**Kick-off: driverless low-lift pallet truck**

Warehouse integrators want a truck they can build into their own transport systems. It fetches a pallet from the floor, carries it and sets it down, with no driver. They add the fleet software. We expect 300 trucks a year at a middle price.

**Load**
- 2000 kg at a 600 mm load centre.
- Open-bottomed 1200 x 1000 pallets, entered from the short side. Openings are 100 mm high and take forks 680 mm over the outsides, each up to 200 mm wide.
- Pallet at least 90 mm clear of the floor within 5 s.
- Loads stand up to 1.8 m tall, pallet included. The truck must still find its way, without tape or reflectors.

**Travel**
- At least 1.2 m/s empty and 0.8 m/s laden, on level indoor concrete with steps and waves up to 5 mm.
- No wider than the 1000 mm pallet, under 2300 mm long and 2400 mm high. Turning radius under 1900 mm.
- Truck mass about 600 kg.

**Energy**
- 24 V, 450 W on average, for an eight-hour shift.
- It charges itself at the existing stations. These have two sprung contacts, one above the other, 78 mm apart and centred 192 mm above the floor. They carry 60 A and reach 60 mm into the truck's outline.

**People and service**
- People walk in the same aisles, so ISO 3691-4 applies. An emergency stop must lie within 800 mm of the front and of either side.
- It carries the integrators' 21-inch display (VESA 100).
- The battery must come out without a crane, and a dead truck must be movable by hand or tow.

We are plate and sheet fabricators with a small machine shop. The tooling budget covers small, simple moulds only, and one crew assembles everything.

---

**What the load asks of the wheels**

I start with where 2000 kg goes. The drive wheel stands under the body and the load rollers stand in the forks. With the forks raised, the rollers' middle is 1348 mm behind the drive wheel and the load's centre is 1245 mm behind it. The rollers therefore take 2000 × 1245/1348 = 1850 kg and the drive wheel only about 150 kg.

One roller in each fork would carry 925 kg. An 80 x 80 polyurethane roller is good for 600 kg, and one much thicker would stand above the lowered fork. So each fork gets two rollers on a rocker, at about 460 kg each plus the frame's own weight.

The forks are 180 wide, 1150 long and 58 deep, with their tops at 88 mm when lowered. Solid bars of that size would weigh 94 kg each and leave no room for a linkage. I bend channels from 6 mm S235 and weld 8 mm S355 stiffeners inside.

**Lifting both ends together**

The heel and the tips must rise at the same rate. A cylinder in each fork is the obvious way, but the roller arm needs about 35 kN there. At 140 bar that means a 56 mm bore, and the channel is 52 mm high inside. I use one cylinder in the body and steel push rods to the tips.

The heel frame hangs on a lever below and two links 380 mm above, all 180 mm between pins. The ram lifts the frame, the lever turns, and its short arms push a rod along each fork. The rod swings an arm that presses the rollers down. At pick-up each fork's rollers carry 8.7 kN from the load. Levers of 126 and 34 mm turn that into 32 kN in the rod, or about 35 kN with the frame's weight. The rod eyes are rated 51 kN dynamic.

Load, forks and linkage weigh about 21 kN. A 50 mm bore holds that at 108 bar, and the relief valve opens at 140. At 3.6 l/min the ram rises 30 mm/s, so the 120 mm stroke takes 4 s. A ball screw could do this too, but it needs its own gearing and brake. Closed valves hold the load and the relief valve limits an overload, so I buy a power pack.

The most heavily loaded pivots see about 37 kN on two lined bushes: 37 000/(2 × 25 × 20) = 37 MPa on average. As the pins bend, I estimate 110 at the bushes' rims, against 140 allowed. The pins are hardened 42CrMo4, and the linkage plates are laser-cut S355. A turnbuckle in each rod levels the forks, because welded frames will not come out identical.

**Driving and turning**

Two differentially driven wheels would turn the truck about their own axle and drag the load rollers sideways. One wheel that steers 90 degrees each way turns it about the rollers instead. The bumper's corner then sweeps a radius of about 1.69 m.

Laden, the truck weighs about 2670 kg. At 2 % rolling resistance that is 520 N, or 60 N m at the 230 mm wheel. A 4.8 N m servo motor through 24:1 gives 105 N m rated and 305 N m peak, and 3000 rpm gives 1.5 m/s. The gearbox is good for 400 N m. I limit laden travel to 1 m/s.

Turning the wheel at a standstill takes about 6 kN × 0.7 × 25 mm = 105 N m. The steering gearmotor gives 45 N m, and 5:1 at the ring gear makes 200 N m after losses. The ring gear sits on a bought slewing ring, which also carries the gearbox and motor.

Two castors steady the body. If they were rigid, a 5 mm hump under them would lift the drive wheel off the floor. Sprung ones yield 12 mm upward and 6 mm downward, and the hump adds only 5 × 40 = 200 N to each castor's 500 N. Two 3 mm shims come out as the drive tyre wears.

**Seeing over the load, and stopping for people**

A raised load reaches 1.91 m. A navigation scanner on the body would be blind to the rear, so I put it on a gantry of two tube posts and a bridge. Its window starts at 2.10 m.

Safety scanners sit at the two front corners, each turned 45 degrees, and look out under the skirt about 86 mm above the floor. Their 3 m field is five times the laden stop, which I estimate at 0.6 m; the empty one, from 1.5 m/s, has still to be worked out. No safety scanner looks along the forks, so travel that way is held to 0.3 m/s. A stop button rises behind each shoulder, beside the screen.

**Chassis and covers for 300 a year**

The chassis is laser-cut S355 plate, welded. The slewing ring needs a flat seat, and welding pulls plates. So the low drive box is welded first, the seat is milled 4 mm deep, and only then do the tall plates go on. The pin holes are reamed in line after welding. At its closest the heel plate is drawn 24 mm behind the side panels' rear edges, and a finger needs 25 (ISO 13854). Weld tolerance could narrow the gap further, so it must be widened by 1 mm plus that tolerance.

An injection mould for a shell this large is outside the budget. I vacuum-form the shell, hatch and screen housing from ABS, with 3 degrees of draft, and cut the skirt flat and drape it hot. Only the small housings on the gantry are injection-moulded, in aluminium tools. Flat lids and panels are sheet steel. The display bolts to a steel back plate with the VESA 100 pattern.

**Power and cables**

A shift needs 450 W × 8 h = 3.6 kWh. A 24 V, 180 Ah battery holds 4.3 kWh. It slides out to the left on glide strips, onto a trolley. Two brass plates in an acetal block meet the station's contacts. They lie 42 mm behind the bumper's face, and a contactor keeps them dead until the truck has docked.

The motor leads stand in a loop beside the steering axis, clamped at both ends. The fork sensors' leads cross to the moving heel in a free bend. The gantry is wired on the bench and plugs in under a service lid.

**Building it**

The drive unit and castors go into the coated chassis first, then the power pack and cylinder. The fork frame follows with its linkage already fitted, and is pinned on. Then come the electrical panel, battery, gantry and covers. The forks are levelled at half lift with the truck on stands, since the heel plate covers a lock nut when they are fully raised.

**Check against the brief**

- Payload: missed. The ram and drive are sized for 2000 kg at 600 mm, but the load rollers and bushes only if it stands centred; 100 mm off centre overloads them. A proof load is still to be tested.
- Pallet entry: met; 88 mm high, 680 over both, 180 each. The stronger forks must stay within 200.
- Lift: met; 88 + 120 − 100 = 108 mm clear, in 4 s.
- Tall loads: met; the scanner's window clears a raised load by 190 mm. Guidance without tape or reflectors is to be tested.
- Speed: met by calculation when travelling body first; 1.5 m/s empty, 1.0 laden. Forks first I hold it to 0.3; it goes that way only to fetch and set down pallets, in places that the integrators must mark off.
- Floor: to be tested; the castors follow 6 mm down, but the lowered forks' skids clear the floor by only 6 mm. Laden, it can't start against a sharp 5 mm step: the leading rollers need 2 × 4.5 × 0.55 = 5 kN and the drive gives 305/0.115 = 2.7 kN. It must back off and take the step rolling; that jolt is to be worked out.
- Size: met; 910 wide, 2055 long at mid-lift, 2165 high, 1.69 m turning radius.
- Mass: missed. My estimate is 668 kg, to be weighed, and the stronger fork parts will add to it. I see no cheap way to shed 68 kg or more; can you accept the extra weight?
- Shift: met with a new battery, 3.6 of 4.3 kWh, if the 450 W average holds; that is to be measured. Aged to 80 % it holds 3.5 and must recharge mid-shift.
- Charging: met; the plates are centred 192 mm up and 78 apart, the contacts press in 60 − 42 = 18 mm, and the 25 mm² leads and 100 A contactor carry the 60 A. Docking by itself is to be tested.
- ISO 3691-4: to be tested, stopping distance and the unwatched travel forks first included.
- Emergency stops: met; 675 mm behind the front, 110 mm in from the sides.
- Display: met; its back plate has the four VESA holes, 100 mm apart.
- Battery and towing: met for the battery, which slides out with 130 N and no crane, and for the empty truck: two screws on the brake release it, and it rolls at 668 × 9.81 × 0.02 = 131 N plus gear drag. Laden it takes over 520 N, so a towing eye must be added.
- Price: not costed; the shell's forming tool, simple but not small, and one crew's hours for 300 trucks a year must be priced too.

Some weak spots remain. A load 100 mm off centre puts 0.7 of the weight on one fork, or about 650 kg on each of its rollers, which is over the rating. That fork's rod then carries about 48 kN, close to its eye's 51, and the bushes' rims see about 150 MPa, past the 140 allowed. In the same case I estimate 350 MPa at the roller arms' worst notch, almost the yield of S355. Pallets must therefore be loaded evenly, and the arms need a strain test and, with 350 × 35/48 = 255 MPa on every centred lift, a fatigue sum. The fork roots, at an estimated 175 MPa on every lift, need a fatigue test. Not every pallet will be even, so the load rollers, bushes, rod eyes, roller arms and fork roots must be resized to carry that uneven load with margin, and both tests run on the new parts. This adds weight and may widen each fork toward the 200 mm allowed; the rollers can only grow longer, so whether everything fits within that is to be checked. The rollers stand 391 mm from the tips, so pallets with a centre bottom board across the forks are ruled out.

The model that follows does not have the stronger fork parts yet. They must go in before release; without them a load could drop.

design.py (build123d, millimetres) builds the pieces and their assembly, and ends with product, the parts list, where each made piece names the folder of its shop programs. Its other words: bodies: what moves as one, the first standing still; joins: how the copies of a body hold; joints: a tree, each at 0 in the pose drawn; stops: copies that meet at the end of a range; loops: pins that close a linkage; couples: gears, screws, belts and cables; rolls: how it runs on the floor; springs: their two ends; order: each copy with the way it comes from, and how far; show: about six seconds of the product at work; along: threaded on before the wire is fixed; carries: the load of its use; yearly: how many are made in a year; spec: the ratings, loads, sizes and flows of such a product; drives: what moves each axis; tools: tool points with their payload; unit: two parts of one bought reducer or screw; harnesses: wires and cables with their ends, holds and runs, cut to length. Part 1 of 6:

FILE: design.py
"""Driverless 2000 kg low-lift fork truck. The face with the screen looks toward -y, the forks toward +y."""
import functools
import math

from build123d import *


UP, DOWN, FRONT, REAR, LEFT, RIGHT = (0, 0, 1), (0, 0, -1), (0, -1, 0), (0, 1, 0), (-1, 0, 0), (1, 0, 0)
SIDES = (-1, 1)
PITCH = {3: 0.5, 4: 0.7, 5: 0.8, 6: 1, 8: 1.25, 10: 1.5, 12: 1.5, 16: 1.5, 18: 1, 20: 1.5, 22: 1.5, 24: 2}
CLEAR = {3: 3.2, 4: 4.5, 5: 5.5, 6: 6.6, 8: 9, 10: 11, 12: 13.5}
LEAD_IN, WASHER_T = 0.5, 1.6

# Skin
BODY_HALF, BODY_DEPTH, BODY_TOP = 383, 600, 1010  # half width and height at the front face; depth
DRAFT = 3
SLOPE = math.tan(math.radians(DRAFT))
BROW_R, EDGE_R = 190, 130
WALL, COVER_HOLE = 4, 8
SEAM = 2
BORDER = [(-10, 322), (188, 322, 110), (305, 886, 70), (BODY_DEPTH + 20, 886)]  # between shell and skirt: y, z, radius
SKIRT_FOOT = 100  # the scanners look under it, 86 above the floor
SKIRT_EDGE = [(-10, SKIRT_FOOT), (335, SKIRT_FOOT, 150), (480, 270, 300), (BODY_DEPTH, 690, 200)]
SLIT_Z, SLIT_ANGLES = 280, (12, 62)  # round each front corner
NICHE_TOP, NICHE_ANGLES = 134, (33, 65)  # each scanner lifts out through one, over the bumper
HATCH_HALF, HATCH_CHIN_HALF, HATCH_CHIN, HATCH_WAIST, HATCH_R, HATCH_REAR = 236, 212, 514, 850, 105, 508
TRAY_W, TRAY_L, TRAY_Y, TRAY_DEEP, TRAY_RAMP = 320, 150, 330, 8, 24
HATCH_SCREWS = [(s * 220, y) for s in SIDES for y in (240, 470)]  # on the sloping top
LEDGE_W, LEDGE_L, LEDGE_T = 56, 270, 8
SEAT_HALF, SEAT_Z, SEAT_LAP, HATCH_TONGUE = 257, (470, 824), 12, (200, 50)
GLOW_IN, GLOW_OUT, GLOW_TOP, GLOW_T = 3, 20, 828, 5
GLOW_GROOVE, GLOW_STRIP, GLOW_WAYS, GLOW_WAY_D = (10, 2.5), (6, 1.5), [(s * 244, 800) for s in SIDES], 8
LAMP_W, LAMP_H, LAMP_X, LAMP_Z = 144, 76, 86, 789
LAMP_HOLES = [(-50, -58), (50, -58)]
DOOR_W, DOOR_H, DOOR_T, DOOR_Y, DOOR_Z = 230, 282, 3, 485, 741
HAND_HOLES, HAND_HOLE = [(DOOR_Y - 10, DOOR_Z + s * 74) for s in SIDES], (160, 92)
SWEEP_Y, SWEEP_TOP, SWEEP_BLOCKS = 350, 490, [(390, 250), (390, 450)]  # this corner of the skirt's left side comes off with the battery door
CHARGE_W, CHARGE_H, CHARGE_T, CHARGE_R, CHARGE_Z = 180, 158, 20, 12, 192
CONTACT_W, CONTACT_H, CONTACT_T, CONTACT_PITCH, CONTACT_SUNK = 148, 38, 15, 78, 12
CONTACT_SCREW_X, CONTACT_LUG_X, CHARGE_SPACER = 60, -28, 35
CHARGE_HOLES = [(a * 76, b * 69) for a in SIDES for b in SIDES]
BLOCK_W, BLOCK_L, BLOCK_REACH, BLOCK_RIM, BLOCK_X = 30, 48, 30, 10, 170  # bonded into the covers
WEDGE_L, WEDGE_REACH, SHELL_WEDGE_X, SKIRT_WEDGE_Z = 40, 22, 180, 820
INSERT_D, INSERT_L = 7, 8  # M6 heat-set insert

# Bumper and scanners
BUMPER_HALF, BUMPER_FRONT, BUMPER_REAR, BUMPER_R = 455, -50, 660, 150
BUMPER_Z, BUMPER_H, BUMPER_T = 22, 30, 18
RAIL_T, RAIL_H, EDGE_LEAD_X = 3, 20, 290
SCANNER_X, SCANNER_Y, SCANNER_TURN = 366, 38, 45  # each looks out over its corner, so that its 270 degrees take in the front and one side
SCANNER_W, SCANNER_R, SCANNER_H, SCANNER_CAP_D, SCAN_D, SCAN_Z = 80, 25, 80, 66, 62, (34, 68)
SCANNER_HOLES, SCANNER_SOCKET, SCANNER_BAY = [(s * 50, 0) for s in SIDES], (0, 36, 17), (312, 92)

# Screen
SCREEN_W, SCREEN_H, SCREEN_DEEP, SCREEN_R, SCREEN_Z, SCREEN_LEAN = 588, 436, 51, 70, 1043, 3
CROWN_R, CROWN_ANGLE = 1800, 7  # its top is arched
SCREEN_WALL, SCREEN_BACK_T, TAIL_W, TAIL_L, TAIL_WAY, TAIL_NOTCH = 3, 6, 180, 98, 204, 40
DISPLAY_W, DISPLAY_H, DISPLAY_V = 456, 266, 190
BEZEL_DEEP, BEZEL_RAMP, BEZEL_LEDGE = 5, 10, 4  # the display lies in a bevelled recess
CAMERA_W, CAMERA_H, CAMERA_V = 90, 30, 383
VESA = [(a * 50, DISPLAY_V + 10 + b * 50) for a in SIDES for b in SIDES]  # VESA 100, M4
CAMERA_HOLES = [(s * 30, CAMERA_V) for s in SIDES]
SCREEN_BLOCKS = [(s * 264, v) for s in SIDES for v in (60, 330)]
TAIL_HOLES, TAIL_TIE_Z = [(s * 70, z) for s in SIDES for z in (962, 1002)], 1010

# Chassis
BASE_Z, BASE_T = 24, 12
FLOOR = BASE_Z + BASE_T
BAY_HALF, WIDE_HALF, SLOT_HALF, BACK_HALF = 330, 387, 340, 300
FRONT_WALL_Y, FRONT_WALL_T = 58, 8  # each cross wall is placed by its rear face
PARTITION_Y, BULKHEAD_Y, CROSS_T = 366, 576, 10
BULKHEAD_FRONT, BULKHEAD_TOP = BULKHEAD_Y - CROSS_T, 1027
DECK_Z, DECK_T, DECK_FRONT = 296, 15, 10
DECK_TOP = DECK_Z + DECK_T
SIDE_WALL_X, SIDE_WALL_T = 306, 8
TOP_Z, TOP_T = 748, 12
BOX_TOP = TOP_Z + TOP_T
BOX_KNEE, BOX_REAR, BOX_REAR_HALF, COVER_T, BACK_T = 675, 808, 335, 2, 3  # the heel plate passes 25 to 35 behind it, clear of a finger (ISO 13854)
PARTITION_MID, BULKHEAD_MID = PARTITION_Y - CROSS_T / 2, BULKHEAD_Y - CROSS_T / 2
SIDE_SCREWS = [(1, PARTITION_MID, 200), *((s, BULKHEAD_MID, z) for s in SIDES for z in (160, 700))]  # in the cross walls' edges: side, y, z
DOOR_SCREWS = [(-1, PARTITION_MID, SKIRT_FOOT + 16), (-1, BULKHEAD_MID, 230), (-1, BULKHEAD_MID, 460)]
BACK_SCREWS = [(s * 272, z) for s in SIDES for z in (790, 930)]
BUTTON_X, RESET_Z, KEY_Z, VENT_Z, BUTTON_HOLE = 345, 875, 825, 788, 22.3  # IEC 60947-5-1 panel hole
STOP_X, STOP_Y, STOP_Z, STOP_BOX_W, STOP_BOX_H = BUTTON_X, 625, 990, 68, 60  # a stop button rises behind each shoulder, beside the screen, in sight and reach from front, side and rear
STOP_HOLES, STOP_WAY_Z = [(s * 22, -STOP_BOX_H - 12) for s in SIDES], STOP_Z - 35
STOP_EAR = [(BACK_HALF, RESET_Z + 28, 8), (STOP_X + 35, RESET_Z + 28, 8), (STOP_X + 35, STOP_WAY_Z + 15, 15)]  # the bulkhead backs each stop box
ANGLE_W, ANGLE_T, ANGLE_R, ANGLE_FOOT, ANGLE_HOLES = 50, 6, 8, 50, [(-36, s * 13) for s in SIDES]  # centre switch post and cable mast are screwed on, so that no seam warps the slewing ring's seat
MAST_AT, MAST_TIE_Z, MAST_CLAMP_Z = (-240, 270), 280, 392
CLAMP_W, CLAMP_L, CLAMP_HALF, CLAMP_BORE, CLAMP_PLATE_T, CLAMP_HOLES = 50, 30, 18, 21.3, 3, [(s * 16.5, 0) for s in SIDES]  # DIN 3015-1, group 3: one at each end of the steering loop
LADDER_X, LADDER_Y, LADDER_L, LADDER_W, LADDER_T, RUNGS = 290, 340, 600, 20, 8, (700, 880)  # the cables are tied to it
WALL_TIE, SHELF_TIE_Y, TIE_HOLE, TIE_SPAN = (BAY_HALF - 12, 180), 120, 6, 9
LEAD_COUPLERS, AERIAL_COUPLERS = ([(s * 272, z) for s in SIDES] for z in (688, 722))
FORK_GLAND, PUMP_GLANDS, VALVE_GLAND = (145, 482), [(286, 588), (286, 622)], (286, 654)
ISOLATOR_GLANDS, ENABLE_GLAND = [(335, 572), (368, 572)], (351, 540)
CHARGE_WAY_X, CHARGE_WAY_Y, CHARGE_WAY_Z, CHARGE_WAY_D = 240, 315, 240, 44
CHARGE_WINDOW, CHARGE_WINDOW_AT = (90, CHARGE_WAY_D, 15), (CHARGE_WAY_X - 20, CHARGE_WAY_Z)

# Drive
DRIVE_Y, WHEEL_D, WHEEL_W = 200, 230, 75
AXLE_Z = WHEEL_D / 2
RING_BORE, RING_OD, RING_H, RING_TRACK, RING_INNER_PCD, RING_OUTER_PCD, RING_SEAT = 160, 295, 35, 227.5, 184, 270, 4
RING_Z, RING_TURN = DECK_TOP - RING_SEAT, 15
MODULE, GEAR_TEETH, PINION_TEETH, BACKLASH = 2.5, 100, 20, 0.12
GEAR_Z, GEAR_STEP, GEAR_FACE, GEAR_SPIGOT, GEAR_HUB = RING_Z + RING_H, 3, 20, 4, 210
GEAR_H = GEAR_STEP + GEAR_FACE
NECK_PCD, NECK_SINK, NECK_SINK_D, MOTOR_THREAD = 130, 11, 18, 16
STOP_PIN_R, STOP_PIN_ANGLE, STOP_PIN_D, STOP_PIN_SEAT = 108, 125, 16, 15.97  # the pins meet the steering bracket's tongue at 94 degrees
CENTRE_PIN_L, CENTRE_GAP, CENTRE_NOSE, CENTRE_Z = 80, 3, 41, 414  # with the wheel straight ahead, a third, taller pin stands before the centre switch
CENTRE_X = -STOP_PIN_R - STOP_PIN_D / 2 - CENTRE_GAP - CENTRE_NOSE
ANGLES = [(CENTRE_X + ANGLE_T, DRIVE_Y), MAST_AT]
PINION_X = MODULE * (GEAR_TEETH + PINION_TEETH) / 2
PINION_Z, PINION_FACE, PINION_H, PINION_HUB, PINION_BORE, SET_SCREW_Z = GEAR_Z + 2, 23, 36, 42, 20, 29.5
KEY_W, KEY_TOP = 6, 12.8  # DIN 6885 keyway for a 20 mm shaft
BRACKET_T, BRACKET_R, BRACKET_W, BRACKET_RISE, BRACKET_LEG, BRACKET_TOE, TONGUE_L, TONGUE_W = 8, 10, 94, 72, 110, 154, 18, 96
BRACKET_FOOT = [(PINION_X + a * 30, b * 136) for a in SIDES for b in SIDES]
GEARHEAD_PILOT, GEARHEAD_PCD = 60, 100
GEARHEAD_Z = DECK_TOP + BRACKET_RISE + BRACKET_T
MOTOR_Z, MOTOR_D, MOTOR_L, MOTOR_PILOT, MOTOR_PCD, MOTOR_FLANGE = GEAR_Z + GEAR_H, 128, 220, 95, 150, 12
BRAKE_PCD, BRAKE_H = 112, 50
ENCODER_D, ENCODER_H, ENCODER_BORE, ENCODER_KEY, ENCODER_HOLES = 58, 42, 14, 5, [(s * 36, 0) for s in SIDES]
LAYSHAFT_X, HELICAL_RATIO, BEVEL_RATIO = 70, 4, 6
WHEEL_PCD, WHEEL_WEB = 80, (-2, 10)
CASTER_X, CASTER_D, CASTER_W, CASTER_H, CASTER_TRAIL, CASTER_PLATE = 255, 115, 55, 200, 35, 6
CASTER_TOP, CASTER_HOLES = (135, 110), [(a * 52.5, b * 40) for a in SIDES for b in SIDES]
# Each castor presses with 500 N and 40 N more for each mm, over 12 mm up and 6 down. A shim comes out for each 3 mm that the drive tyre wears.
CASTER_SWING, SHIM_T, SHIMS = (-2.8, 5.6), 3, 2
SHELF_Z, SHELF_T = CASTER_H + SHIMS * SHIM_T, 12

# Forks: 680 over both, they enter an open-bottomed 1200 x 1000 pallet, with openings 100 high (ISO 509)
FORK_X, FORK_W, FORK_L, FORK_TOP, FORK_DEEP, HEEL_Y = 250, 180, 1150, 88, 58, 845
FORK_T, FORK_R = 6, 8
FORK_FOOT, FORK_ROOF, TIP_Y = FORK_TOP - FORK_DEEP, FORK_TOP - FORK_T, HEEL_Y + FORK_L
TAPER_Y, TIP_HALF, NOSE_T, NOSE_R = TIP_Y - 130, 48, 5, 8
WINDOW_W, WINDOW_L = 86, 180
CHEEK_X, CHEEK_T, CHEEK_FRONT, CHEEK_FOOT, CHEEK_TOP, WING_TOP = 374, 8, 735, 55, 315, 240
HEEL_T, HEEL_HALF, HEEL_TOP, HEEL_NOTCH = 12, 338, 745, 25
HEEL_FRONT = HEEL_Y - HEEL_T
BEAM_DEEP, BEAM_H, BEAM_WALL, BEAM_R = 100, 80, 6, 12
ROOT_FACE, RIB_BEVEL_TOP = 2, 130  # at the forks' roots, stiffeners and ribs are bevelled 45 degrees from both faces
FORK_CABLE_X, FORK_CABLE_Z, FORK_CABLE_WAY, FORK_TIES = FORK_X - 44, 58, 16, (1040, 1220, 1400, 1700)
PALLET_EYE = (90, 115)  # it sees the deck's edge, 100 to 144 high on the floor and 88 to 132 on the forks
RIB_TIE, RIB_WAY, FORK_WAYS = (795, 250), (815, 150), [(965, FORK_CABLE_Z), (1805, 62)]

# Lift linkage, pins as (y, z) with the forks lowered
# With 2000 kg each push rod carries 35 kN as the pallet leaves the floor and 25 kN in travel.
# At 35 kN the bushes, good for 140 MPa, bear 37 MPa on average and, as the pins bend, about 110 at their rims.
LIFT, WHEELBASE = 120, 1404
HEEL_PIN = (782, 100)
LEVER_PIN = (HEEL_PIN[0] - 170, HEEL_PIN[1] + LIFT / 2)
ROD_PIN = (HEEL_PIN[0] - 43, HEEL_PIN[1] - 46)
LEVER_MID = ((HEEL_PIN[0] + LEVER_PIN[0]) / 2, (HEEL_PIN[1] + LEVER_PIN[1]) / 2)
LINK_RISE = 380
ROLLER_D, ROLLER_W, TANDEM = 80, 80, 106
ROCKER_PIN = (DRIVE_Y + WHEELBASE, ROLLER_D / 2)
ARM_PIN = (ROCKER_PIN[0] - 126, 26)
CRANK_PIN = (ARM_PIN[0] - 15, ARM_PIN[1] + 34)
ENTRY_PIN, ENTRY_D, SKID_UNDER, SKID_ANGLE = (TAPER_Y - 65, 29), 46, 20, 15
ROD_SPAN = math.dist(ROD_PIN, CRANK_PIN)
ROD_THREAD, ROD_EYE_L, LOCK_NUT_H = 24, 94, 12
SLEEVE_START, SLEEVE_L, SLEEVE_FLATS, STUD_START, STUD_L, STUD_THREAD = 70, 68, 36, 110, 100, 50  # along the rod, from the lever's pin
ROD_START, ROD_W, ROD_T, ROD_FLARE, TUBE_D = 170, 48, 20, 90, 35
PIN_D, ROLLER_PIN_D, PIN_PLAY, PIN_HEAD, PIN_COLLAR, PIN_END, PIN_CHAMFER, PIN_FLOAT, PIN_WAY = 25, 20, 0.04, 4, 5, 5, 1, 0.5, 36
RELIEF_W, RELIEF_DEEP = 2, 0.3
CLIP_T, CLIP_SLOT, CLIP_GROOVE = 1.2, 1.3, {25: 23.9}  # DIN 471
BUSH_WALL, BUSH_L, BUSH_FLANGE, SIDE_PLAY, FRAME_PLAY = 1.5, 21.5, 1.5, 0.5, 1  # weldments interleave with FRAME_PLAY a side
BUSH_OD, ROCKER_BUSH_OD = PIN_D + 2 * BUSH_WALL, ROLLER_PIN_D + 2 * BUSH_WALL
PRESS, SPRING_PIN_D, SPRING_PIN_L = 0.04, 4, 36
ARM_STUDS = {"Arm stud": (CRANK_PIN, 38), "Rocker stud": (ROCKER_PIN, 0)}  # each with the lean of its spring pins
TAB_Z, TAB_L, TAB_DEEP, TAB_PLAY = (200, 460), 40, 8, 0.2  # each rib stands in two slots
LEVER_IN, LEVER_T, RIB_T, LEVER_SHAFT_D = 13, 15, 12, 40  # "IN": a plate's inner face, from the fork's middle
LEVER_OUT = LEVER_IN + LEVER_T
HUB_D, ARM_HUB_D, ARM_HUB_BEVEL, LINK_T = 42, 33, 2, 12
ROCKER_IN, ROCKER_T, ROCKER_H = ROLLER_W / 2 + 1 + SIDE_PLAY, 10, 46
ROCKER_OUT = ROCKER_IN + ROCKER_T
ROCKER_STOP, ROCKER_STOP_D, ROCKER_STOP_L, ROCKER_STOP_SEAT = (23, 16), 6, 20, 5.98
AXLE_D = ROLLER_PIN_D - 0.02  # g6: the bearings' inner rings stand still, and slide on
ARM_IN, ARM_T = ROCKER_OUT + BUSH_FLANGE + SIDE_PLAY, 12
ARM_OUT = ARM_IN + ARM_T
WEB_IN, WEB_T = ARM_OUT + BUSH_FLANGE + 2 * SIDE_PLAY, 8
WEB_OUT = WEB_IN + WEB_T
RIB_IN, RIB_OUT = WEB_OUT - RIB_T, WEB_OUT  # the ribs stand in line with the forks' stiffeners
HUB_HALF = RIB_IN - FRAME_PLAY - BUSH_FLANGE
HEAD_HALF = ARM_IN - SIDE_PLAY - BUSH_FLANGE
BEARING_OD, BEARING_W = 47, 14  # 6204
RAM_Y, RAM_FOOT_Z, RAM_CLOSED, RAM_BORE, RAM_ROD, RAM_PORT, RAM_LUG_IN = 622, 75, 325, 50, 30, 55, 16
RAM_TOP_Z = RAM_FOOT_Z + RAM_CLOSED
SILL_Y, SILL_TOP, SILL_T = RAM_Y + 30, RAM_FOOT_Z + 26, 8
PACK_X, PACK_Z = -72, 660
PACK_HOLES = [(a * 25, b * 60) for a in SIDES for b in SIDES]
SWITCH_X, SWITCH_T, SWITCH_Y, SWITCH_Z = 50, 6, 680, (362, 558)

# Gantry
POST_X, POST_Y, POST_W, POST_DEEP, POST_TOP = 275, 760, 50, 80, 2006
POST_FRONT = POST_Y - POST_DEEP / 2
TUBING_WALL, TUBING_R, FOOT_T, POST_LID_T = 3, 6, 10, 6
POST_FOOT = BOX_TOP + FOOT_T
FOOT_HOLES = [(s * 46, y) for s in SIDES for y in (-46, 20)]
BRIDGE_HALF, BRIDGE_DEEP, BRIDGE_H, BRIDGE_TOP, GUSSET_T, GUSSET_FOOT = 286, 100, 120, 2038, 6, 1795
BRIDGE_FRONT = POST_FRONT - BRIDGE_DEEP
PLUG_X, PLUG_Z, WAY_D = 245, 1992, 25
POST_WAY_X, POST_WAY_Z, BEACON_WAY = 270, 1965, (35, 2010)  # cable ways
EAR_L, EAR_W, EAR_T, EAR_OUT, EAR_Y = 136, 96, 22, 30, 769
POD_W, POD_FRONT, POD_R, POD_H, POD_EDGE, CAP_H, CAP_EDGE, CAP_GAP = 300, 530, 55, 90, 18, 60, 28, 0.5
POD_WALL, POD_WELL, POD_BOSSES, MOULD_DRAFT = 3, 18, [(s * 95, 590) for s in SIDES], 1.5
BEACON_Y, BEACON_D, BEACON_H = 582, 66, 68
LIDAR_Y, LIDAR_D, LIDAR_WINDOW_D, ROOF_D, ROOF_T, PILLAR_H = 640, 80, 66, 166, 6, 55
PILLARS = [(a * 62, b * 36) for a in SIDES for b in SIDES]
LIDAR_PLATE_T, LIDAR_HOLES, LIDAR_SOCKET = 8, [(s * 48, 0) for s in SIDES], 25

# Electrics, placed as (x, z) on the panel
BATTERY_W, BATTERY_DEEP, BATTERY_H, BATTERY_Y, BATTERY_FOOT = 600, 194, 400, 466, 6
RUNNER_W, RUNNER_H, RUNNER_ENDS, GLIDE_T, ARCH_Z = 30, 20, (-434, 300), 1, 485  # the battery slides out to the left with 130 N, over the bumper onto a trolley
BATTERY_HOLES = [(-320, s * 60) for s in SIDES]
BATTERY_PLUGS, BATTERY_PLUG = {"main": (140, -72), "charge": (215, -72)}, (62, 33, 22)  # SB175 sockets; for a change of battery they are unplugged dead, through the hatch
BATTERY_SOCKETS = {"aux": (272, -70), "enable": (285, -32), "bus": (-45, -70)}
ISOLATOR_AT, ISOLATOR_W, ISOLATOR_L, ISOLATOR_H, ISOLATOR_NECK = (350, 642), 56, 60, 80, 20  # it hangs under the top plate; its knob stands in the open on the rear lid
ISOLATOR_HOLES, ISOLATOR_POSTS = [(0, s * 22) for s in SIDES], [(s * 14, -60) for s in SIDES]
PANEL_HALF, PANEL_FOOT, PANEL_TOP, PANEL_T = 240, 505, 935, 8
PANEL_Y = BULKHEAD_FRONT - PANEL_T
PANEL_HOLES = [(s * 228, z) for s in SIDES for z in (517, 740, 923)]
FLANGE_T, POST_H, POWER_Z, BAR_SPAN, BAR_T, SOCKET_H = 3, 60, 565, 40, 3, 10
CONTACTOR_POST, FUSE_POST, EYELET_T = 20, 30, 1.5
UNITS = {"Motor drive": (-135, 625), "Main contactor": (5, POWER_Z), "Main fuse": (95, POWER_Z), "Charge contactor": (185, POWER_Z), "Charge fuse": (245, POWER_Z + FUSE_POST),
         "Fuse box": (152, 680), "Computer": (-118, 830), "Safety controller": (118, 830)}
PANEL_EAR, CONVERTER_AT = (268, 660), (353, 665)  # the converter is screwed to the bulkhead, which cools it
UNIT_HOLES = {"Motor drive": [(a * 85, b * 84) for a in SIDES for b in SIDES], "Main contactor": [(0, -42), (0, 42)], "Main fuse": [(0, -28), (0, 28)],
              "Charge contactor": [(0, -42), (0, 42)], "Charge fuse": [(0, -52), (0, 52)], "Fuse box": [(-62, 0), (62, 0)], "Converter": [(0, -62), (0, 62)],
              "Computer": [(a * 85, b * 72) for a in SIDES for b in SIDES], "Safety controller": [(a * 85, b * 72) for a in SIDES for b in SIDES]}
UNIT_H = 50
DRIVE_POSTS = {"W": -80, "V": -50, "U": -20, "minus": 12, "pump minus": 45, "plus": 80}
SOCKETS = {  # name: x, y on the unit's face, and the plug
    "Motor drive": {"encoder": (-70, 50, "M12 8"), "brake": (-70, 10, "M8 4"), "steer power": (30, 10, "M23 6"), "steer encoder": (30, 50, "M12 8"),
                    "control": (-20, 55, "M12 8"), "battery": (72, 0, "M8 4"), "logic": (72, 45, "M8 4")},
    "Converter": {"in": (-15, -32, "M12 power 4"), "out": (-15, 0, "M12 power 4"), "key": (-15, 30, "M8 4")},
    "Fuse box": {"in": (38, 14, "M12 power 4"), "controller": (10, 14, "M12 8"), "computer": (-16, 14, "M12 4"), "drive": (-40, 14, "M8 4")},
    "Computer": {"lidar": (-40, -40, "M12 8"), "left aerial": (-60, 0, "SMA"), "right aerial": (80, 0, "SMA"), "power": (40, -40, "M12 4"), "bus": (75, 40, "M12 4"),
                 "video": (35, 45, "HDMI"), "display": (0, 45, "M12 8"), "camera": (-35, 45, "USB-A")},
    "Safety controller": {"drive": (-80, -45, "M12 8"), "left scanner": (-80, -15, "M12 8"), "bumper": (-80, 15, "M8 4"), "left stop": (-80, 45, "M8 4"),
                          "coils": (-45, -45, "M12 12"), "lamps": (-10, -45, "M12 8"), "bus": (-35, 40, "M12 4"), "power": (5, 10, "M12 8"),
                          "centre": (-50, -14, "M8 4"), "speed": (-15, -16, "M12 8"), "pendant": (-50, 14, "M12 8"), "reset": (35, 48, "M8 4"),
                          "pump": (30, -45, "M12 4"), "forks": (55, 15, "pluggable 3.81 15"), "right scanner": (80, -45, "M12 8"), "right stop": (70, 48, "M8 4")}}
BOARD_AT, BOARD_W, BOARD_H, BOARD_T, BOARD_LIFT = (25, 680), 90, 70, 1.6, 8
BOARD_INPUT = ("J1", 22, 24, 6)  # JST XH headers: reference, x, y, pins
BOARD_OUTPUTS = {"headlamps": ("J2", -25, -22, 4), "glow": ("J3", -6, -22, 5), "sounder": ("J4", 12, -22, 3), "beacon": ("J5", 27, -22, 2)}
BOARD_HOLES = [(a * 40, b * 30) for a in SIDES for b in SIDES]


# ---------------------------------------------------------------- features that many pieces share

def circle_of(pcd, count, start=0):
    return [(pcd / 2 * math.cos(a), pcd / 2 * math.sin(a)) for a in (math.radians(start + 360 * k / count) for k in range(count))]


def shifted(points, dx=0, dy=0):
    return [(p[0] + dx, p[1] + dy, *p[2:]) for p in points]


def tie_holes(*points):
    """A hole each side of a cable, for its tie, in the sketch being drawn."""
    holes(TIE_HOLE, [(x + s * TIE_SPAN, y) for x, y in points for s in SIDES])


def both(half):
    """The corners of a symmetric outline from those of its right half."""
    return [*half, *((-p[0], *p[1:]) for p in reversed(half))]


def outline(corners):
    """A face through corners (x, y) or (x, y, radius)."""
    if sum(a[0] * b[1] - a[1] * b[0] for a, b in zip(corners, [*corners[1:], corners[0]])) < 0:
        corners = corners[::-1]
    with BuildSketch() as flat:
        Polygon(*(c[:2] for c in corners), align=None)
        for c in corners:
            if len(c) > 2:
                fillet(flat.vertices().sort_by_distance((*c[:2], 0))[0], c[2])
    return flat.sketch


def grown(face, by):
    with BuildSketch() as flat:
        add(face)
        offset(amount=by, kind=Kind.INTERSECTION)
    return flat.sketch


def lobes(*eyes):
    """A lever's outline: the tangents round eyes (x, y, radius), given anticlockwise."""
    corners = []
    for (x0, y0, r0), (x1, y1, r1) in zip(eyes, [*eyes[1:], eyes[0]]):
        a = math.atan2(y1 - y0, x1 - x0) - math.acos((r0 - r1) / math.hypot(x1 - x0, y1 - y0))
        corners.append(((x0 + r0 * math.cos(a), y0 + r0 * math.sin(a)), (x1 + r1 * math.cos(a), y1 + r1 * math.sin(a))))
    with BuildSketch() as flat:
        with BuildLine():
            for (p, q), (following, _) in zip(corners, [*corners[1:], corners[0]]):
                side = Line(p, q)
                TangentArc(q, following, tangent=side % 1)
        make_face()
    return flat.sketch


def bent_section(path, t, r):
    """The section of a folded sheet: path is one face, the metal lies to its left, r is the inside radius."""
    points = [Vector(p) for p in path]
    ways = [(b - a).normalized() for a, b in zip(points, points[1:])]
    near, far = [], []
    for p, a, b in zip(points, [ways[0], *ways], [*ways, ways[-1]]):
        q = p + Vector(-(a + b).Y, (a + b).X) * (t / (1 + a.dot(b)))
        turn = a.cross(b).Z
        radii = ((), ()) if abs(turn) < 1e-9 else ((r + t,), (r,)) if turn > 0 else ((r,), (r + t,))
        near.append((p.X, p.Y, *radii[0]))
        far.append((q.X, q.Y, *radii[1]))
    return outline(near + far[::-1])


def holes(d, points):
    """Round holes in the sketch being drawn."""
    with Locations(*points):
        Circle(d / 2, mode=Mode.SUBTRACT)


def windows(w, h, r, points, mode=Mode.SUBTRACT):
    with Locations(*points):
        RectangleRounded(w, h, r, mode=mode)


def boss(d, z0, z1, points=((0, 0),), plane=Plane.XY, mode=Mode.ADD):
    """Round bosses on the part being built, between two heights over a plane."""
    add([Solid.make_cylinder(d / 2, z1 - z0, Plane(plane.from_local_coords((x, y, z0)), plane.x_dir, plane.z_dir)) for x, y in points], mode=mode)


def bore(d, z0, z1, points=((0, 0),), plane=Plane.XY):
    boss(d, z0, z1, points, plane, Mode.SUBTRACT)


def pad(w, h, z0, z1, points=((0, 0),), r=0, plane=Plane.XY, mode=Mode.ADD):
    """Rectangular pads on the part being built."""
    with BuildSketch(plane.offset(z0)) as flat:
        with Locations(*points):
            RectangleRounded(w, h, r) if r else Rectangle(w, h)
    extrude(flat.sketch, amount=z1 - z0, mode=mode)


def pocket(w, h, z0, z1, points=((0, 0),), r=0, plane=Plane.XY):
    pad(w, h, z0, z1, points, r, plane, Mode.SUBTRACT)


def tapped_hole(d, depth, mouth, way):
    """A blind thread with its tap drill two pitches deeper."""
    plane = Plane(mouth, z_dir=way)
    bore(d, 0, depth, plane=plane)
    bore(d - PITCH[d], 0, depth + 2 * PITCH[d], plane=plane)


def rims(part, d):
    """The circular edges of that diameter."""
    return part.edges().filter_by(GeomType.CIRCLE).filter_by(lambda e: abs(2 * e.radius - d) < 1e-3)


def tabs(edge, way):
    """The corners of a rib's two tabs, upward along its edge."""
    return [(edge + out * way * TAB_DEEP, z + up * TAB_L / 2) for z in TAB_Z for out, up in ((0, -1), (1, -1), (1, 1), (0, 1))]


def tab_slots():
    """For the four ribs, in the sketch being drawn."""
    with Locations(*((x + s * (RIB_IN + RIB_T / 2), z) for x in FORKS for s in SIDES for z in TAB_Z)):
        Rectangle(RIB_T + TAB_PLAY, TAB_L + TAB_PLAY, mode=Mode.SUBTRACT)


def at(point, axis=UP, x=None):
    return Plane(point, x_dir=x, z_dir=axis).location


def across(y, x=0, z=0):
    """Stands a plate drawn in (x, z) across the truck, its rear face at y."""
    return at((x, y, z), FRONT, RIGHT)


def along(x, pin=(0, 0), side=1):
    """Stands a plate drawn in (y, z) along the truck, or lays a pin across it."""
    return at((x, *pin), (side, 0, 0), REAR)


def pair(centre, inner, t):
    """Two like plates, one each side of a middle."""
    return [along(centre - inner - t), along(centre + inner)]


def on(place, points, z=0, flip=False):
    return [place * Pos(x, y, z) * Rot(180 * flip, 0, 0) for x, y in points]


ROOF = Plane((0, 0, BODY_TOP), RIGHT, (0, -SLOPE, 1))
FLANKS = [Plane((s * (BODY_HALF + DOOR_Y * SLOPE), DOOR_Y, DOOR_Z), (SLOPE, s, 0), (s, -SLOPE, 0)) for s in SIDES]
SCREEN = Pos(0, BULKHEAD_FRONT - SCREEN_BACK_T, SCREEN_Z) * Rot(90 - SCREEN_LEAN, 0, 0)
SLANT_WALL = WALL / math.cos(math.radians(DRAFT))
SHELL_WEDGES = [(s * SHELL_WEDGE_X, BODY_TOP + BULKHEAD_FRONT * SLOPE - SLANT_WALL - WEDGE_REACH) for s in SIDES]
SKIRT_WEDGES = [(s * (BODY_HALF + BULKHEAD_Y * SLOPE - SLANT_WALL - WEDGE_REACH), SKIRT_WEDGE_Z) for s in SIDES]
FRONT_BLOCKS = [(s * BLOCK_X, WALL + BLOCK_REACH) for s in SIDES]
TAPER = Vector(BOX_REAR_HALF - WIDE_HALF, BOX_REAR - BOX_KNEE).normalized()
TAPER_SCREW = Vector(WIDE_HALF, BOX_KNEE) + TAPER * 130
POST_SCREWS = [p for s in SIDES for p in shifted(FOOT_HOLES, s * POST_X, POST_Y)]
STOP_SCREWS, STOP_WAYS = [p for s in SIDES for p in shifted(STOP_HOLES, s * STOP_X, STOP_Z)], [(s * STOP_X, STOP_WAY_Z) for s in SIDES]
RING_HOLES_OUT, RING_HOLES_IN = circle_of(RING_OUTER_PCD, 12, RING_TURN), circle_of(RING_INNER_PCD, 12, RING_TURN)
NECK_HOLES, MOTOR_HOLES, BRAKE_HOLES = circle_of(NECK_PCD, 8, 22.5), circle_of(MOTOR_PCD, 4, 45), circle_of(BRAKE_PCD, 3)
GEARHEAD_HOLES, WHEEL_HOLES = circle_of(GEARHEAD_PCD, 4, 45), circle_of(WHEEL_PCD, 5)
STOP_PINS = [circle_of(2 * STOP_PIN_R, 1, s * STOP_PIN_ANGLE)[0] for s in SIDES]
CENTRE_PIN = (-STOP_PIN_R, 0)
FORKS = [s * FORK_X for s in SIDES]


# ---------------------------------------------------------------- covers

@functools.cache
def skin(inset=0):
    """The body's outer form, or that form so far in; it runs on below the floor and behind the body."""
    foot, rear, slant = -400 - inset, 1300 + inset, inset / math.cos(math.radians(DRAFT))
    with BuildPart() as body:
        with BuildSketch(Plane.YZ):
            add(outline([(inset, foot), (rear, foot), (rear, BODY_TOP - slant + rear * SLOPE), (inset, BODY_TOP - slant + inset * SLOPE, BROW_R - inset)]))
        extrude(amount=2 * BODY_HALF, both=True)
        with BuildSketch():
            add(outline(both([(BODY_HALF - slant + y * SLOPE, y) for y in (-10, rear + 10)])))
        extrude(amount=2 * BODY_TOP, both=True, mode=Mode.INTERSECT)
        fillet([e for e in body.edges() if abs(e.center().X) > 1 and e.center().Z > foot + 1 and e.center().Y < rear - 1], EDGE_R - inset)
    return body.part


def above_border():
    return outline([*BORDER, (BORDER[-1][0], 1100), (BORDER[0][0], 1100)])


def skirt_side_view():
    with BuildSketch() as view:
        add(outline([*SKIRT_EDGE, (BODY_DEPTH, 1000), (SKIRT_EDGE[0][0], 1000)]))
        add(grown(above_border(), SEAM), mode=Mode.SUBTRACT)
    return view.sketch


def sweep_view(more=0):
    return outline([(SWEEP_Y - more, 0), (BODY_DEPTH, 0), (BODY_DEPTH, SWEEP_TOP + more), (SWEEP_Y - more, SWEEP_TOP + more, 14 + more)])


def hatch_front_view(more=0):
    view = outline(both([(HATCH_CHIN_HALF, HATCH_CHIN, HATCH_R), (HATCH_HALF, HATCH_WAIST, 500), (HATCH_HALF, 1100)]))
    return grown(view, more) if more else view


def hatch_top_view(more=0):
    return outline(both([(HATCH_HALF + more, -10), (HATCH_HALF + more, HATCH_REAR + more, *([4.5] if more else []))]))


def openings(w, h, r, points):
    with BuildSketch() as flat:
        windows(w, h, r, points, Mode.ADD)
    return flat.sketch


def tail_slot():  # for the screen's tail and cables
    return openings(TAIL_WAY, 44, 8, [(0, BULKHEAD_FRONT - 19)])


def lamp_windows():
    return openings(LAMP_W + 1, LAMP_H + 1, 10.5, [(s * LAMP_X, LAMP_Z) for s in SIDES])


def hatch_room(more=0):
    """What the hatch takes out of the skin."""
    with BuildPart() as room:
        with BuildSketch(Plane.XZ.offset(10)):
            add(hatch_front_view(more))
        extrude(amount=-BODY_DEPTH)
        with BuildSketch():
            add(hatch_top_view(more))
        extrude(amount=1100, mode=Mode.INTERSECT)
    return room.part


def dish(face, w, h, r, middle, deep, run, under=0):
    """A shallow dish in a face; with under, the same dish a wall further in."""
    ramp = run / deep
    more = under * (math.hypot(1, ramp) - ramp)
    with BuildPart() as hollow:
        for height in (-deep, 1):
            with BuildSketch(face.offset(height - under)):
                wider = height * ramp + more
                windows(w + 2 * wider, h + 2 * wider, r + wider, [(0, middle)], Mode.ADD)
        loft(ruled=True)
    return hollow.part


def tray(under=0):  # in the hatch's top
    return dish(ROOF, TRAY_W, TRAY_L, 40, TRAY_Y, TRAY_DEEP, TRAY_RAMP, under)


def make_shell():
    with BuildPart() as shell:
        add(skin())
        add(skin(WALL), mode=Mode.SUBTRACT)
        with BuildSketch(Plane.YZ):
            add(above_border())
            Rectangle(2 * BODY_DEPTH, 3000, mode=Mode.INTERSECT)
        extrude(amount=2 * BODY_HALF, both=True, mode=Mode.INTERSECT)
        add(hatch_room(SEAM), mode=Mode.SUBTRACT)
        extrude(Plane.XY.offset(BODY_TOP) * tail_slot(), amount=100, mode=Mode.SUBTRACT)
        bore(GLOW_WAY_D, -2 * WALL, 1, GLOW_WAYS, Plane.XZ)
    return shell.part


def make_skirt():
    with BuildPart() as skirt:
        add(skin())
        add(skin(WALL), mode=Mode.SUBTRACT)
        with BuildSketch(Plane.YZ):
            add(skirt_side_view())
            windows(*HAND_HOLE, 15, HAND_HOLES)
            holes(COVER_HOLE, [(DOOR_Y, DOOR_Z)])
        extrude(amount=2 * BODY_HALF, both=True, mode=Mode.INTERSECT)
        pocket(CHARGE_W + 2 * SEAM, CHARGE_H + 2 * SEAM, -2 * WALL, 1, [(0, CHARGE_Z)], CHARGE_R + SEAM, Plane.XZ)
        extrude(Plane.YZ * sweep_view(SEAM), amount=-2 * BODY_HALF, mode=Mode.SUBTRACT)
        middle = BODY_HALF + EDGE_R * SLOPE - EDGE_R / math.cos(math.radians(DRAFT))
        for angles, z, high in ((SLIT_ANGLES, SLIT_Z, WALL), (NICHE_ANGLES, 0, NICHE_TOP)):
            with BuildSketch(Plane.XY.offset(z)):
                for s in SIDES:
                    add(outline(shifted([(0, 0), *(circle_of(4 * EDGE_R, 1, s * a - 90)[0] for a in angles)], s * middle, EDGE_R)))
            extrude(amount=high, mode=Mode.SUBTRACT)
    return skirt.part


def make_door_sweep():
    with BuildPart() as sweep:
        with BuildSketch():
            add(skirt_side_view())
            add(sweep_view(), mode=Mode.INTERSECT)
        extrude(amount=WALL)
    return sweep.part


SWEEP_GAP = BODY_HALF + SWEEP_BLOCKS[0][0] * SLOPE - SLANT_WALL - WIDE_HALF - COVER_T


def make_sweep_block():  # bonded between the battery door and its sweep
    with BuildPart() as block:
        with BuildSketch(Plane.XZ):
            add(outline([(0, 0), (SWEEP_GAP, 0), (SWEEP_GAP + WEDGE_L * SLOPE, WEDGE_L), (0, WEDGE_L)]))
        extrude(amount=BLOCK_W / 2, both=True)
    return block.part


def make_hatch():
    with BuildPart() as hatch:
        add(skin())
        add(tray(), mode=Mode.SUBTRACT)
        add(skin(WALL) - tray(WALL), mode=Mode.SUBTRACT)
        add(hatch_room(), mode=Mode.INTERSECT)
        extrude(Plane.XZ * lamp_windows(), amount=-2 * WALL, mode=Mode.SUBTRACT)
        bore(COVER_HOLE, -WALL - 1, 1, HATCH_SCREWS, ROOF)
    return hatch.part


def make_hatch_tongue():  # hooks behind the shell's chin
    with BuildPart() as tongue:
        pad(*HATCH_TONGUE, 0, WALL, r=10)
    return tongue.part


TONGUE_Z = HATCH_CHIN + 8


def make_hatch_seat():  # bonded behind the shell's face, it backs the hatch's chin and sides
    with BuildPart() as seat:
        with BuildSketch():
            add(outline(both([(SEAT_HALF, SEAT_Z[0], 130), (SEAT_HALF, SEAT_Z[1], 8)])))
            add(hatch_front_view(-SEAT_LAP), mode=Mode.SUBTRACT)
            windows(*(size + 4 * SEAM for size in HATCH_TONGUE), 10, [(0, TONGUE_Z)])
            holes(GLOW_WAY_D + 2, GLOW_WAYS)
        extrude(amount=WALL)
    return seat.part


def make_hatch_ledge():  # bonded under the shell's top
    span = HATCH_SCREWS[1][1] - HATCH_SCREWS[0][1]
    with BuildPart() as ledge:
        pad(LEDGE_W, LEDGE_L, 0, LEDGE_T, [(LEDGE_W / 2 - 14, 0)], r=6)
        bore(INSERT_D, 0, LEDGE_T, [(0, s * span / 2) for s in SIDES])
    return ledge.part


def make_lamp_bar():  # bonded behind the hatch
    with BuildPart() as bar:
        pad(2 * LAMP_X + LAMP_W, 30, 0, LEDGE_T, r=6)
        bore(INSERT_D, 0, LEDGE_T, [(s * LAMP_X + x, 0) for s in SIDES for x, _ in LAMP_HOLES])
    return bar.part


def glow_band(width, r=0):
    """A band round the hatch, in the middle of the light guide."""
    middle, margin = (GLOW_IN + GLOW_OUT) / 2, (GLOW_OUT - GLOW_IN - width) / 2
    with BuildSketch() as band:
        add(hatch_front_view(middle + width / 2))
        add(hatch_front_view(middle - width / 2), mode=Mode.SUBTRACT)
        Rectangle(2 * BODY_HALF, 2 * (GLOW_TOP - margin), mode=Mode.INTERSECT)
        if r:
            fillet(band.vertices().group_by(Axis.Y)[-1], r)
    return band.sketch


def glow_groove():
    return glow_band(GLOW_GROOVE[0], 4.2)


def make_light_guide():  # an opal diffuser over the LED strip
    with BuildPart() as guide:
        extrude(glow_band(GLOW_OUT - GLOW_IN), amount=GLOW_T)
        extrude(glow_groove(), amount=GLOW_GROOVE[1], mode=Mode.SUBTRACT)
    return guide.part


def make_side_door():
    with BuildPart() as door:
        pad(DOOR_W, DOOR_H, 0, DOOR_T, r=14)
        bore(CLEAR[6], 0, DOOR_T)
    return door.part


def make_door_pad():  # bonded behind the door, it lies in a hand hole and keeps the door from turning
    with BuildPart() as key:
        pad(HAND_HOLE[0] - 2, HAND_HOLE[1] - 1, 0, WALL, r=15)
    return key.part


def make_cover_block():  # bonded by its long face or its end
    with BuildPart() as block:
        with BuildSketch():
            add(outline(both([(BLOCK_W / 2, -BLOCK_REACH), (BLOCK_W / 2, BLOCK_RIM)])))
            holes(INSERT_D, [(0, 0)])
        extrude(amount=BLOCK_L)
    return block.part


def make_cover_wedge():  # its bonded face follows the covers' draft
    with BuildPart() as wedge:
        with BuildSketch(Plane.XZ):
            add(outline([(-BLOCK_RIM, 0), (WEDGE_REACH, 0), (WEDGE_REACH - WEDGE_L * SLOPE, WEDGE_L), (-BLOCK_RIM, WEDGE_L)]))
        extrude(amount=BLOCK_W / 2, both=True)
        bore(INSERT_D, 0, WEDGE_L)
    return wedge.part


def make_right_side_panel():
    with BuildPart() as panel:
        with BuildSketch():
            add(bent_section([(BOX_REAR_HALF, BOX_REAR), (WIDE_HALF, BOX_KNEE), (WIDE_HALF, 200)], COVER_T, COVER_T))
        extrude(amount=BOX_TOP)
        with BuildSketch(Plane.YZ):  # its front edge lies under the skirt
            add(outline([(235, SKIRT_FOOT, 6), (900, SKIRT_FOOT), (900, 800), (558, 800), (558, 590, 10), (400, 270, 10), (235, 130, 6)]))
            holes(CLEAR[5], [(y, z) for s, y, z in SIDE_SCREWS if s > 0])
        extrude(amount=2 * WIDE_HALF, mode=Mode.INTERSECT)
        bore(CLEAR[5], -1, 2 * COVER_T, plane=Plane(TAPER_SCREW + (0, 0, TOP_Z + TOP_T / 2), z_dir=(TAPER.Y, -TAPER.X, 0)))
    return panel.part


def battery_doorway(more=0):
    """Its rear edge steps over the bulkhead, for two of the door's screws."""
    near, far, step, top = BULKHEAD_FRONT - 1 + more, BULKHEAD_Y + 6 + more, 200 - more, SWEEP_TOP + more
    return outline([(0, 0), (near, 0), (near, step, 6 - more), (far, step, 6 + more), (far, top, 6 + more), (0, top)])


def make_left_side_panel():
    with BuildPart() as panel:
        mirror(make_right_side_panel(), about=Plane.YZ)
        extrude(Plane.YZ * battery_doorway(1), amount=-2 * WIDE_HALF, mode=Mode.SUBTRACT)
    return panel.part


def make_battery_door():  # flush with the left side panel
    with BuildPart() as door:
        with BuildSketch():
            add(outline([(SWEEP_Y - 50, 180, 6), (SWEEP_Y - 50, SKIRT_FOOT, 6), (BODY_DEPTH, SKIRT_FOOT), (BODY_DEPTH, SWEEP_TOP), (SWEEP_Y, SWEEP_TOP, 14), (SWEEP_Y, 228, 20)]))
            add(battery_doorway(), mode=Mode.INTERSECT)
            holes(CLEAR[5], [(y, z) for _, y, z in DOOR_SCREWS])
        extrude(amount=COVER_T)
    return door.part


LID_HOLES = [(s * 190, y) for s in SIDES for y in (610, 790)]
LID_WINDOW = (340, 170, 20, [(0, 700)])


def isolator_holes():
    """For its neck and its two screws, in the sketch being drawn"""
    holes(ISOLATOR_NECK + 2, [ISOLATOR_AT])
    holes(CLEAR[5], shifted(ISOLATOR_HOLES, *ISOLATOR_AT))


def make_rear_lid():  # over the power pack
    with BuildPart() as lid:
        with BuildSketch():
            add(outline(both([(WIDE_HALF + COVER_T, BULKHEAD_Y + 3, 3), (WIDE_HALF + COVER_T, BOX_KNEE, 10), (POST_X + 68, BOX_REAR - 14, 2), (POST_X + 61, BOX_REAR - 14, 2),
                              (POST_X + 61, POST_Y - 63, 10), (POST_X - 61, POST_Y - 63, 10), (POST_X - 61, BOX_REAR, 3)])))
            windows(*LID_WINDOW)
            holes(CLEAR[5], LID_HOLES)
            isolator_holes()
        extrude(amount=COVER_T)
    return lid.part


def make_service_lid():  # lifts out between the posts, for the oil filler and the gantry's plugs
    with BuildPart() as lid:
        pad(404, 204, 0, COVER_T, LID_WINDOW[-1], r=12)
        bore(CLEAR[5], 0, COVER_T, LID_HOLES)
    return lid.part


def make_back_cover():
    inside = BULKHEAD_Y * SLOPE - WALL - SEAM
    with BuildPart() as cover:
        with BuildSketch():
            add(outline(both([(BODY_HALF + inside, BOX_TOP + 4, 4), (BODY_HALF + inside, BODY_TOP + inside, EDGE_R - WALL - SEAM)])))
            holes(CLEAR[5], BACK_SCREWS + STOP_SCREWS)
            holes(14, STOP_WAYS)
            holes(CLEAR[6] + 1, SHELL_WEDGES + SKIRT_WEDGES)
            holes(BUTTON_HOLE, [(s * BUTTON_X, z) for s in SIDES for z in (RESET_Z, KEY_Z)])
            with Locations(*((s * BUTTON_X, VENT_Z + k * 12) for s in SIDES for k in (-1, 0, 1))):
                SlotOverall(60, 5, mode=Mode.SUBTRACT)  # vents
        extrude(amount=BACK_T)
    return cover.part


CONTACT_ROWS = [(0, s * CONTACT_PITCH / 2) for s in SIDES]
CONTACT_SCREWS = [(s * CONTACT_SCREW_X, v) for _, v in CONTACT_ROWS for s in SIDES]
CONTACT_R, CONTACT_PLAY, LUG_SLOT, CHARGE_SINK, CHARGE_SINK_D = 6, 0.3, (92, 22), 6, 10


def make_charging_block():
    with BuildPart() as block:
        pad(CHARGE_W, CHARGE_H, 0, CHARGE_T, r=CHARGE_R)
        pocket(CONTACT_W + 2 * CONTACT_PLAY, CONTACT_H + 2 * CONTACT_PLAY, CHARGE_T - CONTACT_SUNK, CHARGE_T, CONTACT_ROWS, CONTACT_R + CONTACT_PLAY)
        pocket(*LUG_SLOT, 0, CHARGE_T, CONTACT_ROWS, CONTACT_R)
        bore(CLEAR[6], 0, CHARGE_T, CONTACT_SCREWS)
        bore(CLEAR[5], 0, CHARGE_T, CHARGE_HOLES)
        bore(CHARGE_SINK_D, CHARGE_T - CHARGE_SINK, CHARGE_T, CHARGE_HOLES)
    return block.part


CONTACT_HOLES, CONTACT_THREAD = (-CONTACT_SCREW_X, CONTACT_LUG_X, CONTACT_SCREW_X), 10


def make_charging_plate():
    with BuildPart() as plate:
        pad(CONTACT_W, CONTACT_H, 0, CONTACT_T, r=CONTACT_R)
        for x in CONTACT_HOLES:
            tapped_hole(6, CONTACT_THREAD, (x, 0, 0), UP)
    return plate.part


# ---------------------------------------------------------------- screen, drawn facing +z

def screen_outline(inset, tail=()):
    lean = math.radians(CROWN_ANGLE)
    half, peak = SCREEN_W / 2 - inset, SCREEN_H - CROWN_R + (CROWN_R - inset) / math.cos(lean)
    corners = both([*tail, (half, inset, 20 - inset), (half, peak - half * math.tan(lean), SCREEN_R - inset)])
    corners.insert(len(corners) // 2, (0, peak, CROWN_R - inset))
    return outline(corners)

def screen_form(inset=0, back=-SCREEN_BACK_T):
    with BuildPart() as form:
        with BuildSketch(Plane.XY.offset(back)):
            add(screen_outline(inset + back * SLOPE))
        extrude(amount=SCREEN_DEEP - inset - back, taper=DRAFT)
        fillet(form.faces().sort_by(Axis.Z)[-1].edges(), 10 - inset)
        rim = BEZEL_LEDGE + BEZEL_RAMP
        add(dish(Plane.XY.offset(SCREEN_DEEP), DISPLAY_W + 2 * rim, DISPLAY_H + 2 * rim, 6 + rim, DISPLAY_V, BEZEL_DEEP, BEZEL_RAMP, inset), mode=Mode.SUBTRACT)
    return form.part


def screen_windows():
    with BuildSketch() as flat:
        windows(DISPLAY_W, DISPLAY_H, 6, [(0, DISPLAY_V)], Mode.ADD)
        with Locations((0, CAMERA_V)):
            SlotOverall(CAMERA_W, CAMERA_H)
    return flat.sketch


def make_screen_housing():
    with BuildPart() as housing:
        add(screen_form())
        add(screen_form(SCREEN_WALL, -20), mode=Mode.SUBTRACT)
        extrude(Plane.XY.offset(SCREEN_DEEP) * screen_windows(), amount=-BEZEL_DEEP - 2 * SCREEN_WALL, mode=Mode.SUBTRACT)
        pocket(TAIL_WAY, 30, -SCREEN_BACK_T, TAIL_NOTCH - SCREEN_BACK_T)  # for the tail and the cables
    return housing.part


def make_screen_back():  # its tail is screwed to the bulkhead
    lean = math.radians(SCREEN_LEAN)
    with BuildPart() as back:
        with BuildSketch(Plane.YZ):
            add(bent_section([(SCREEN_H, 0), (0, 0), (-TAIL_L * math.cos(lean), -TAIL_L * math.sin(lean))], SCREEN_BACK_T, 8))
        extrude(amount=SCREEN_W / 2, both=True)
        with BuildSketch():
            gap = SCREEN_WALL + 1.5
            add(screen_outline(gap, [(TAIL_W / 2, -2 * TAIL_L), (TAIL_W / 2, gap, 2)]))
            holes(CLEAR[4], VESA + CAMERA_HOLES)
            holes(CLEAR[6], SCREEN_BLOCKS)
        extrude(amount=30, both=True, mode=Mode.INTERSECT)
        tail = Plane(SCREEN.inverse() * across(BULKHEAD_FRONT))
        bore(CLEAR[8], -1, 2 * SCREEN_BACK_T, TAIL_HOLES, tail)
        bore(TIE_HOLE, -1, 2 * SCREEN_BACK_T, both([(TIE_SPAN, TAIL_TIE_Z)]), tail)
    return back.part


# ---------------------------------------------------------------- gantry

def make_post():  # its cable hole lies in the middle, so that left and right are alike
    with BuildPart() as post:
        with BuildSketch():
            RectangleRounded(POST_W, POST_DEEP, TUBING_R)
            RectangleRounded(POST_W - 2 * TUBING_WALL, POST_DEEP - 2 * TUBING_WALL, TUBING_R - TUBING_WALL, mode=Mode.SUBTRACT)
        extrude(amount=POST_TOP - POST_FOOT)
        bore(WAY_D, 0, POST_DEEP, [(0, POST_WAY_Z - POST_FOOT)], Plane.XZ)
    return post.part


def make_post_foot():
    with BuildPart() as foot:
        with BuildSketch():
            windows(116, 106, 12, [(0, -7)], Mode.ADD)
            windows(36, 64, 10, [(0, 0)])
            holes(CLEAR[10], FOOT_HOLES)
        extrude(amount=FOOT_T)
    return foot.part


def make_post_lid():
    with BuildPart() as lid:
        pad(POST_W, POST_DEEP, 0, POST_LID_T, r=TUBING_R)
        bore(12, 0, POST_LID_T, [(0, EAR_Y - POST_Y)])
    return lid.part


BRIDGE_AT = Vector(0, POST_FRONT - BRIDGE_DEEP / 2, BRIDGE_TOP - BRIDGE_H / 2)
BRIDGE_WAYS = [(Vector(mouth) - BRIDGE_AT, way) for mouth, way in (
    *(((s * PLUG_X, BRIDGE_FRONT, PLUG_Z), REAR) for s in SIDES), *(((s * POST_WAY_X, POST_FRONT, POST_WAY_Z), FRONT) for s in SIDES),
    ((BEACON_WAY[0], BRIDGE_FRONT, BEACON_WAY[1]), REAR), ((0, LIDAR_Y + LIDAR_SOCKET, BRIDGE_TOP), DOWN))]


def make_bridge():
    with BuildPart() as bridge:
        with BuildSketch(Plane.YZ):
            RectangleRounded(BRIDGE_DEEP, BRIDGE_H, TUBING_R)
            RectangleRounded(BRIDGE_DEEP - 2 * TUBING_WALL, BRIDGE_H - 2 * TUBING_WALL, TUBING_R - TUBING_WALL, mode=Mode.SUBTRACT)
        extrude(amount=BRIDGE_HALF, both=True)
        for mouth, way in BRIDGE_WAYS:
            bore(WAY_D, 0, 2 * TUBING_WALL, plane=Plane(mouth, z_dir=way))
    return bridge.part


def make_bridge_gusset():
    with BuildPart() as gusset:
        with BuildSketch():
            add(outline([(BRIDGE_FRONT, BRIDGE_TOP, TUBING_R), (BRIDGE_FRONT, BRIDGE_TOP - BRIDGE_H, TUBING_R), (POST_FRONT - 12, GUSSET_FOOT, TUBING_R),
                         (POST_FRONT, GUSSET_FOOT), (POST_FRONT, BRIDGE_TOP, TUBING_R)]))
        extrude(amount=GUSSET_T)
    return gusset.part
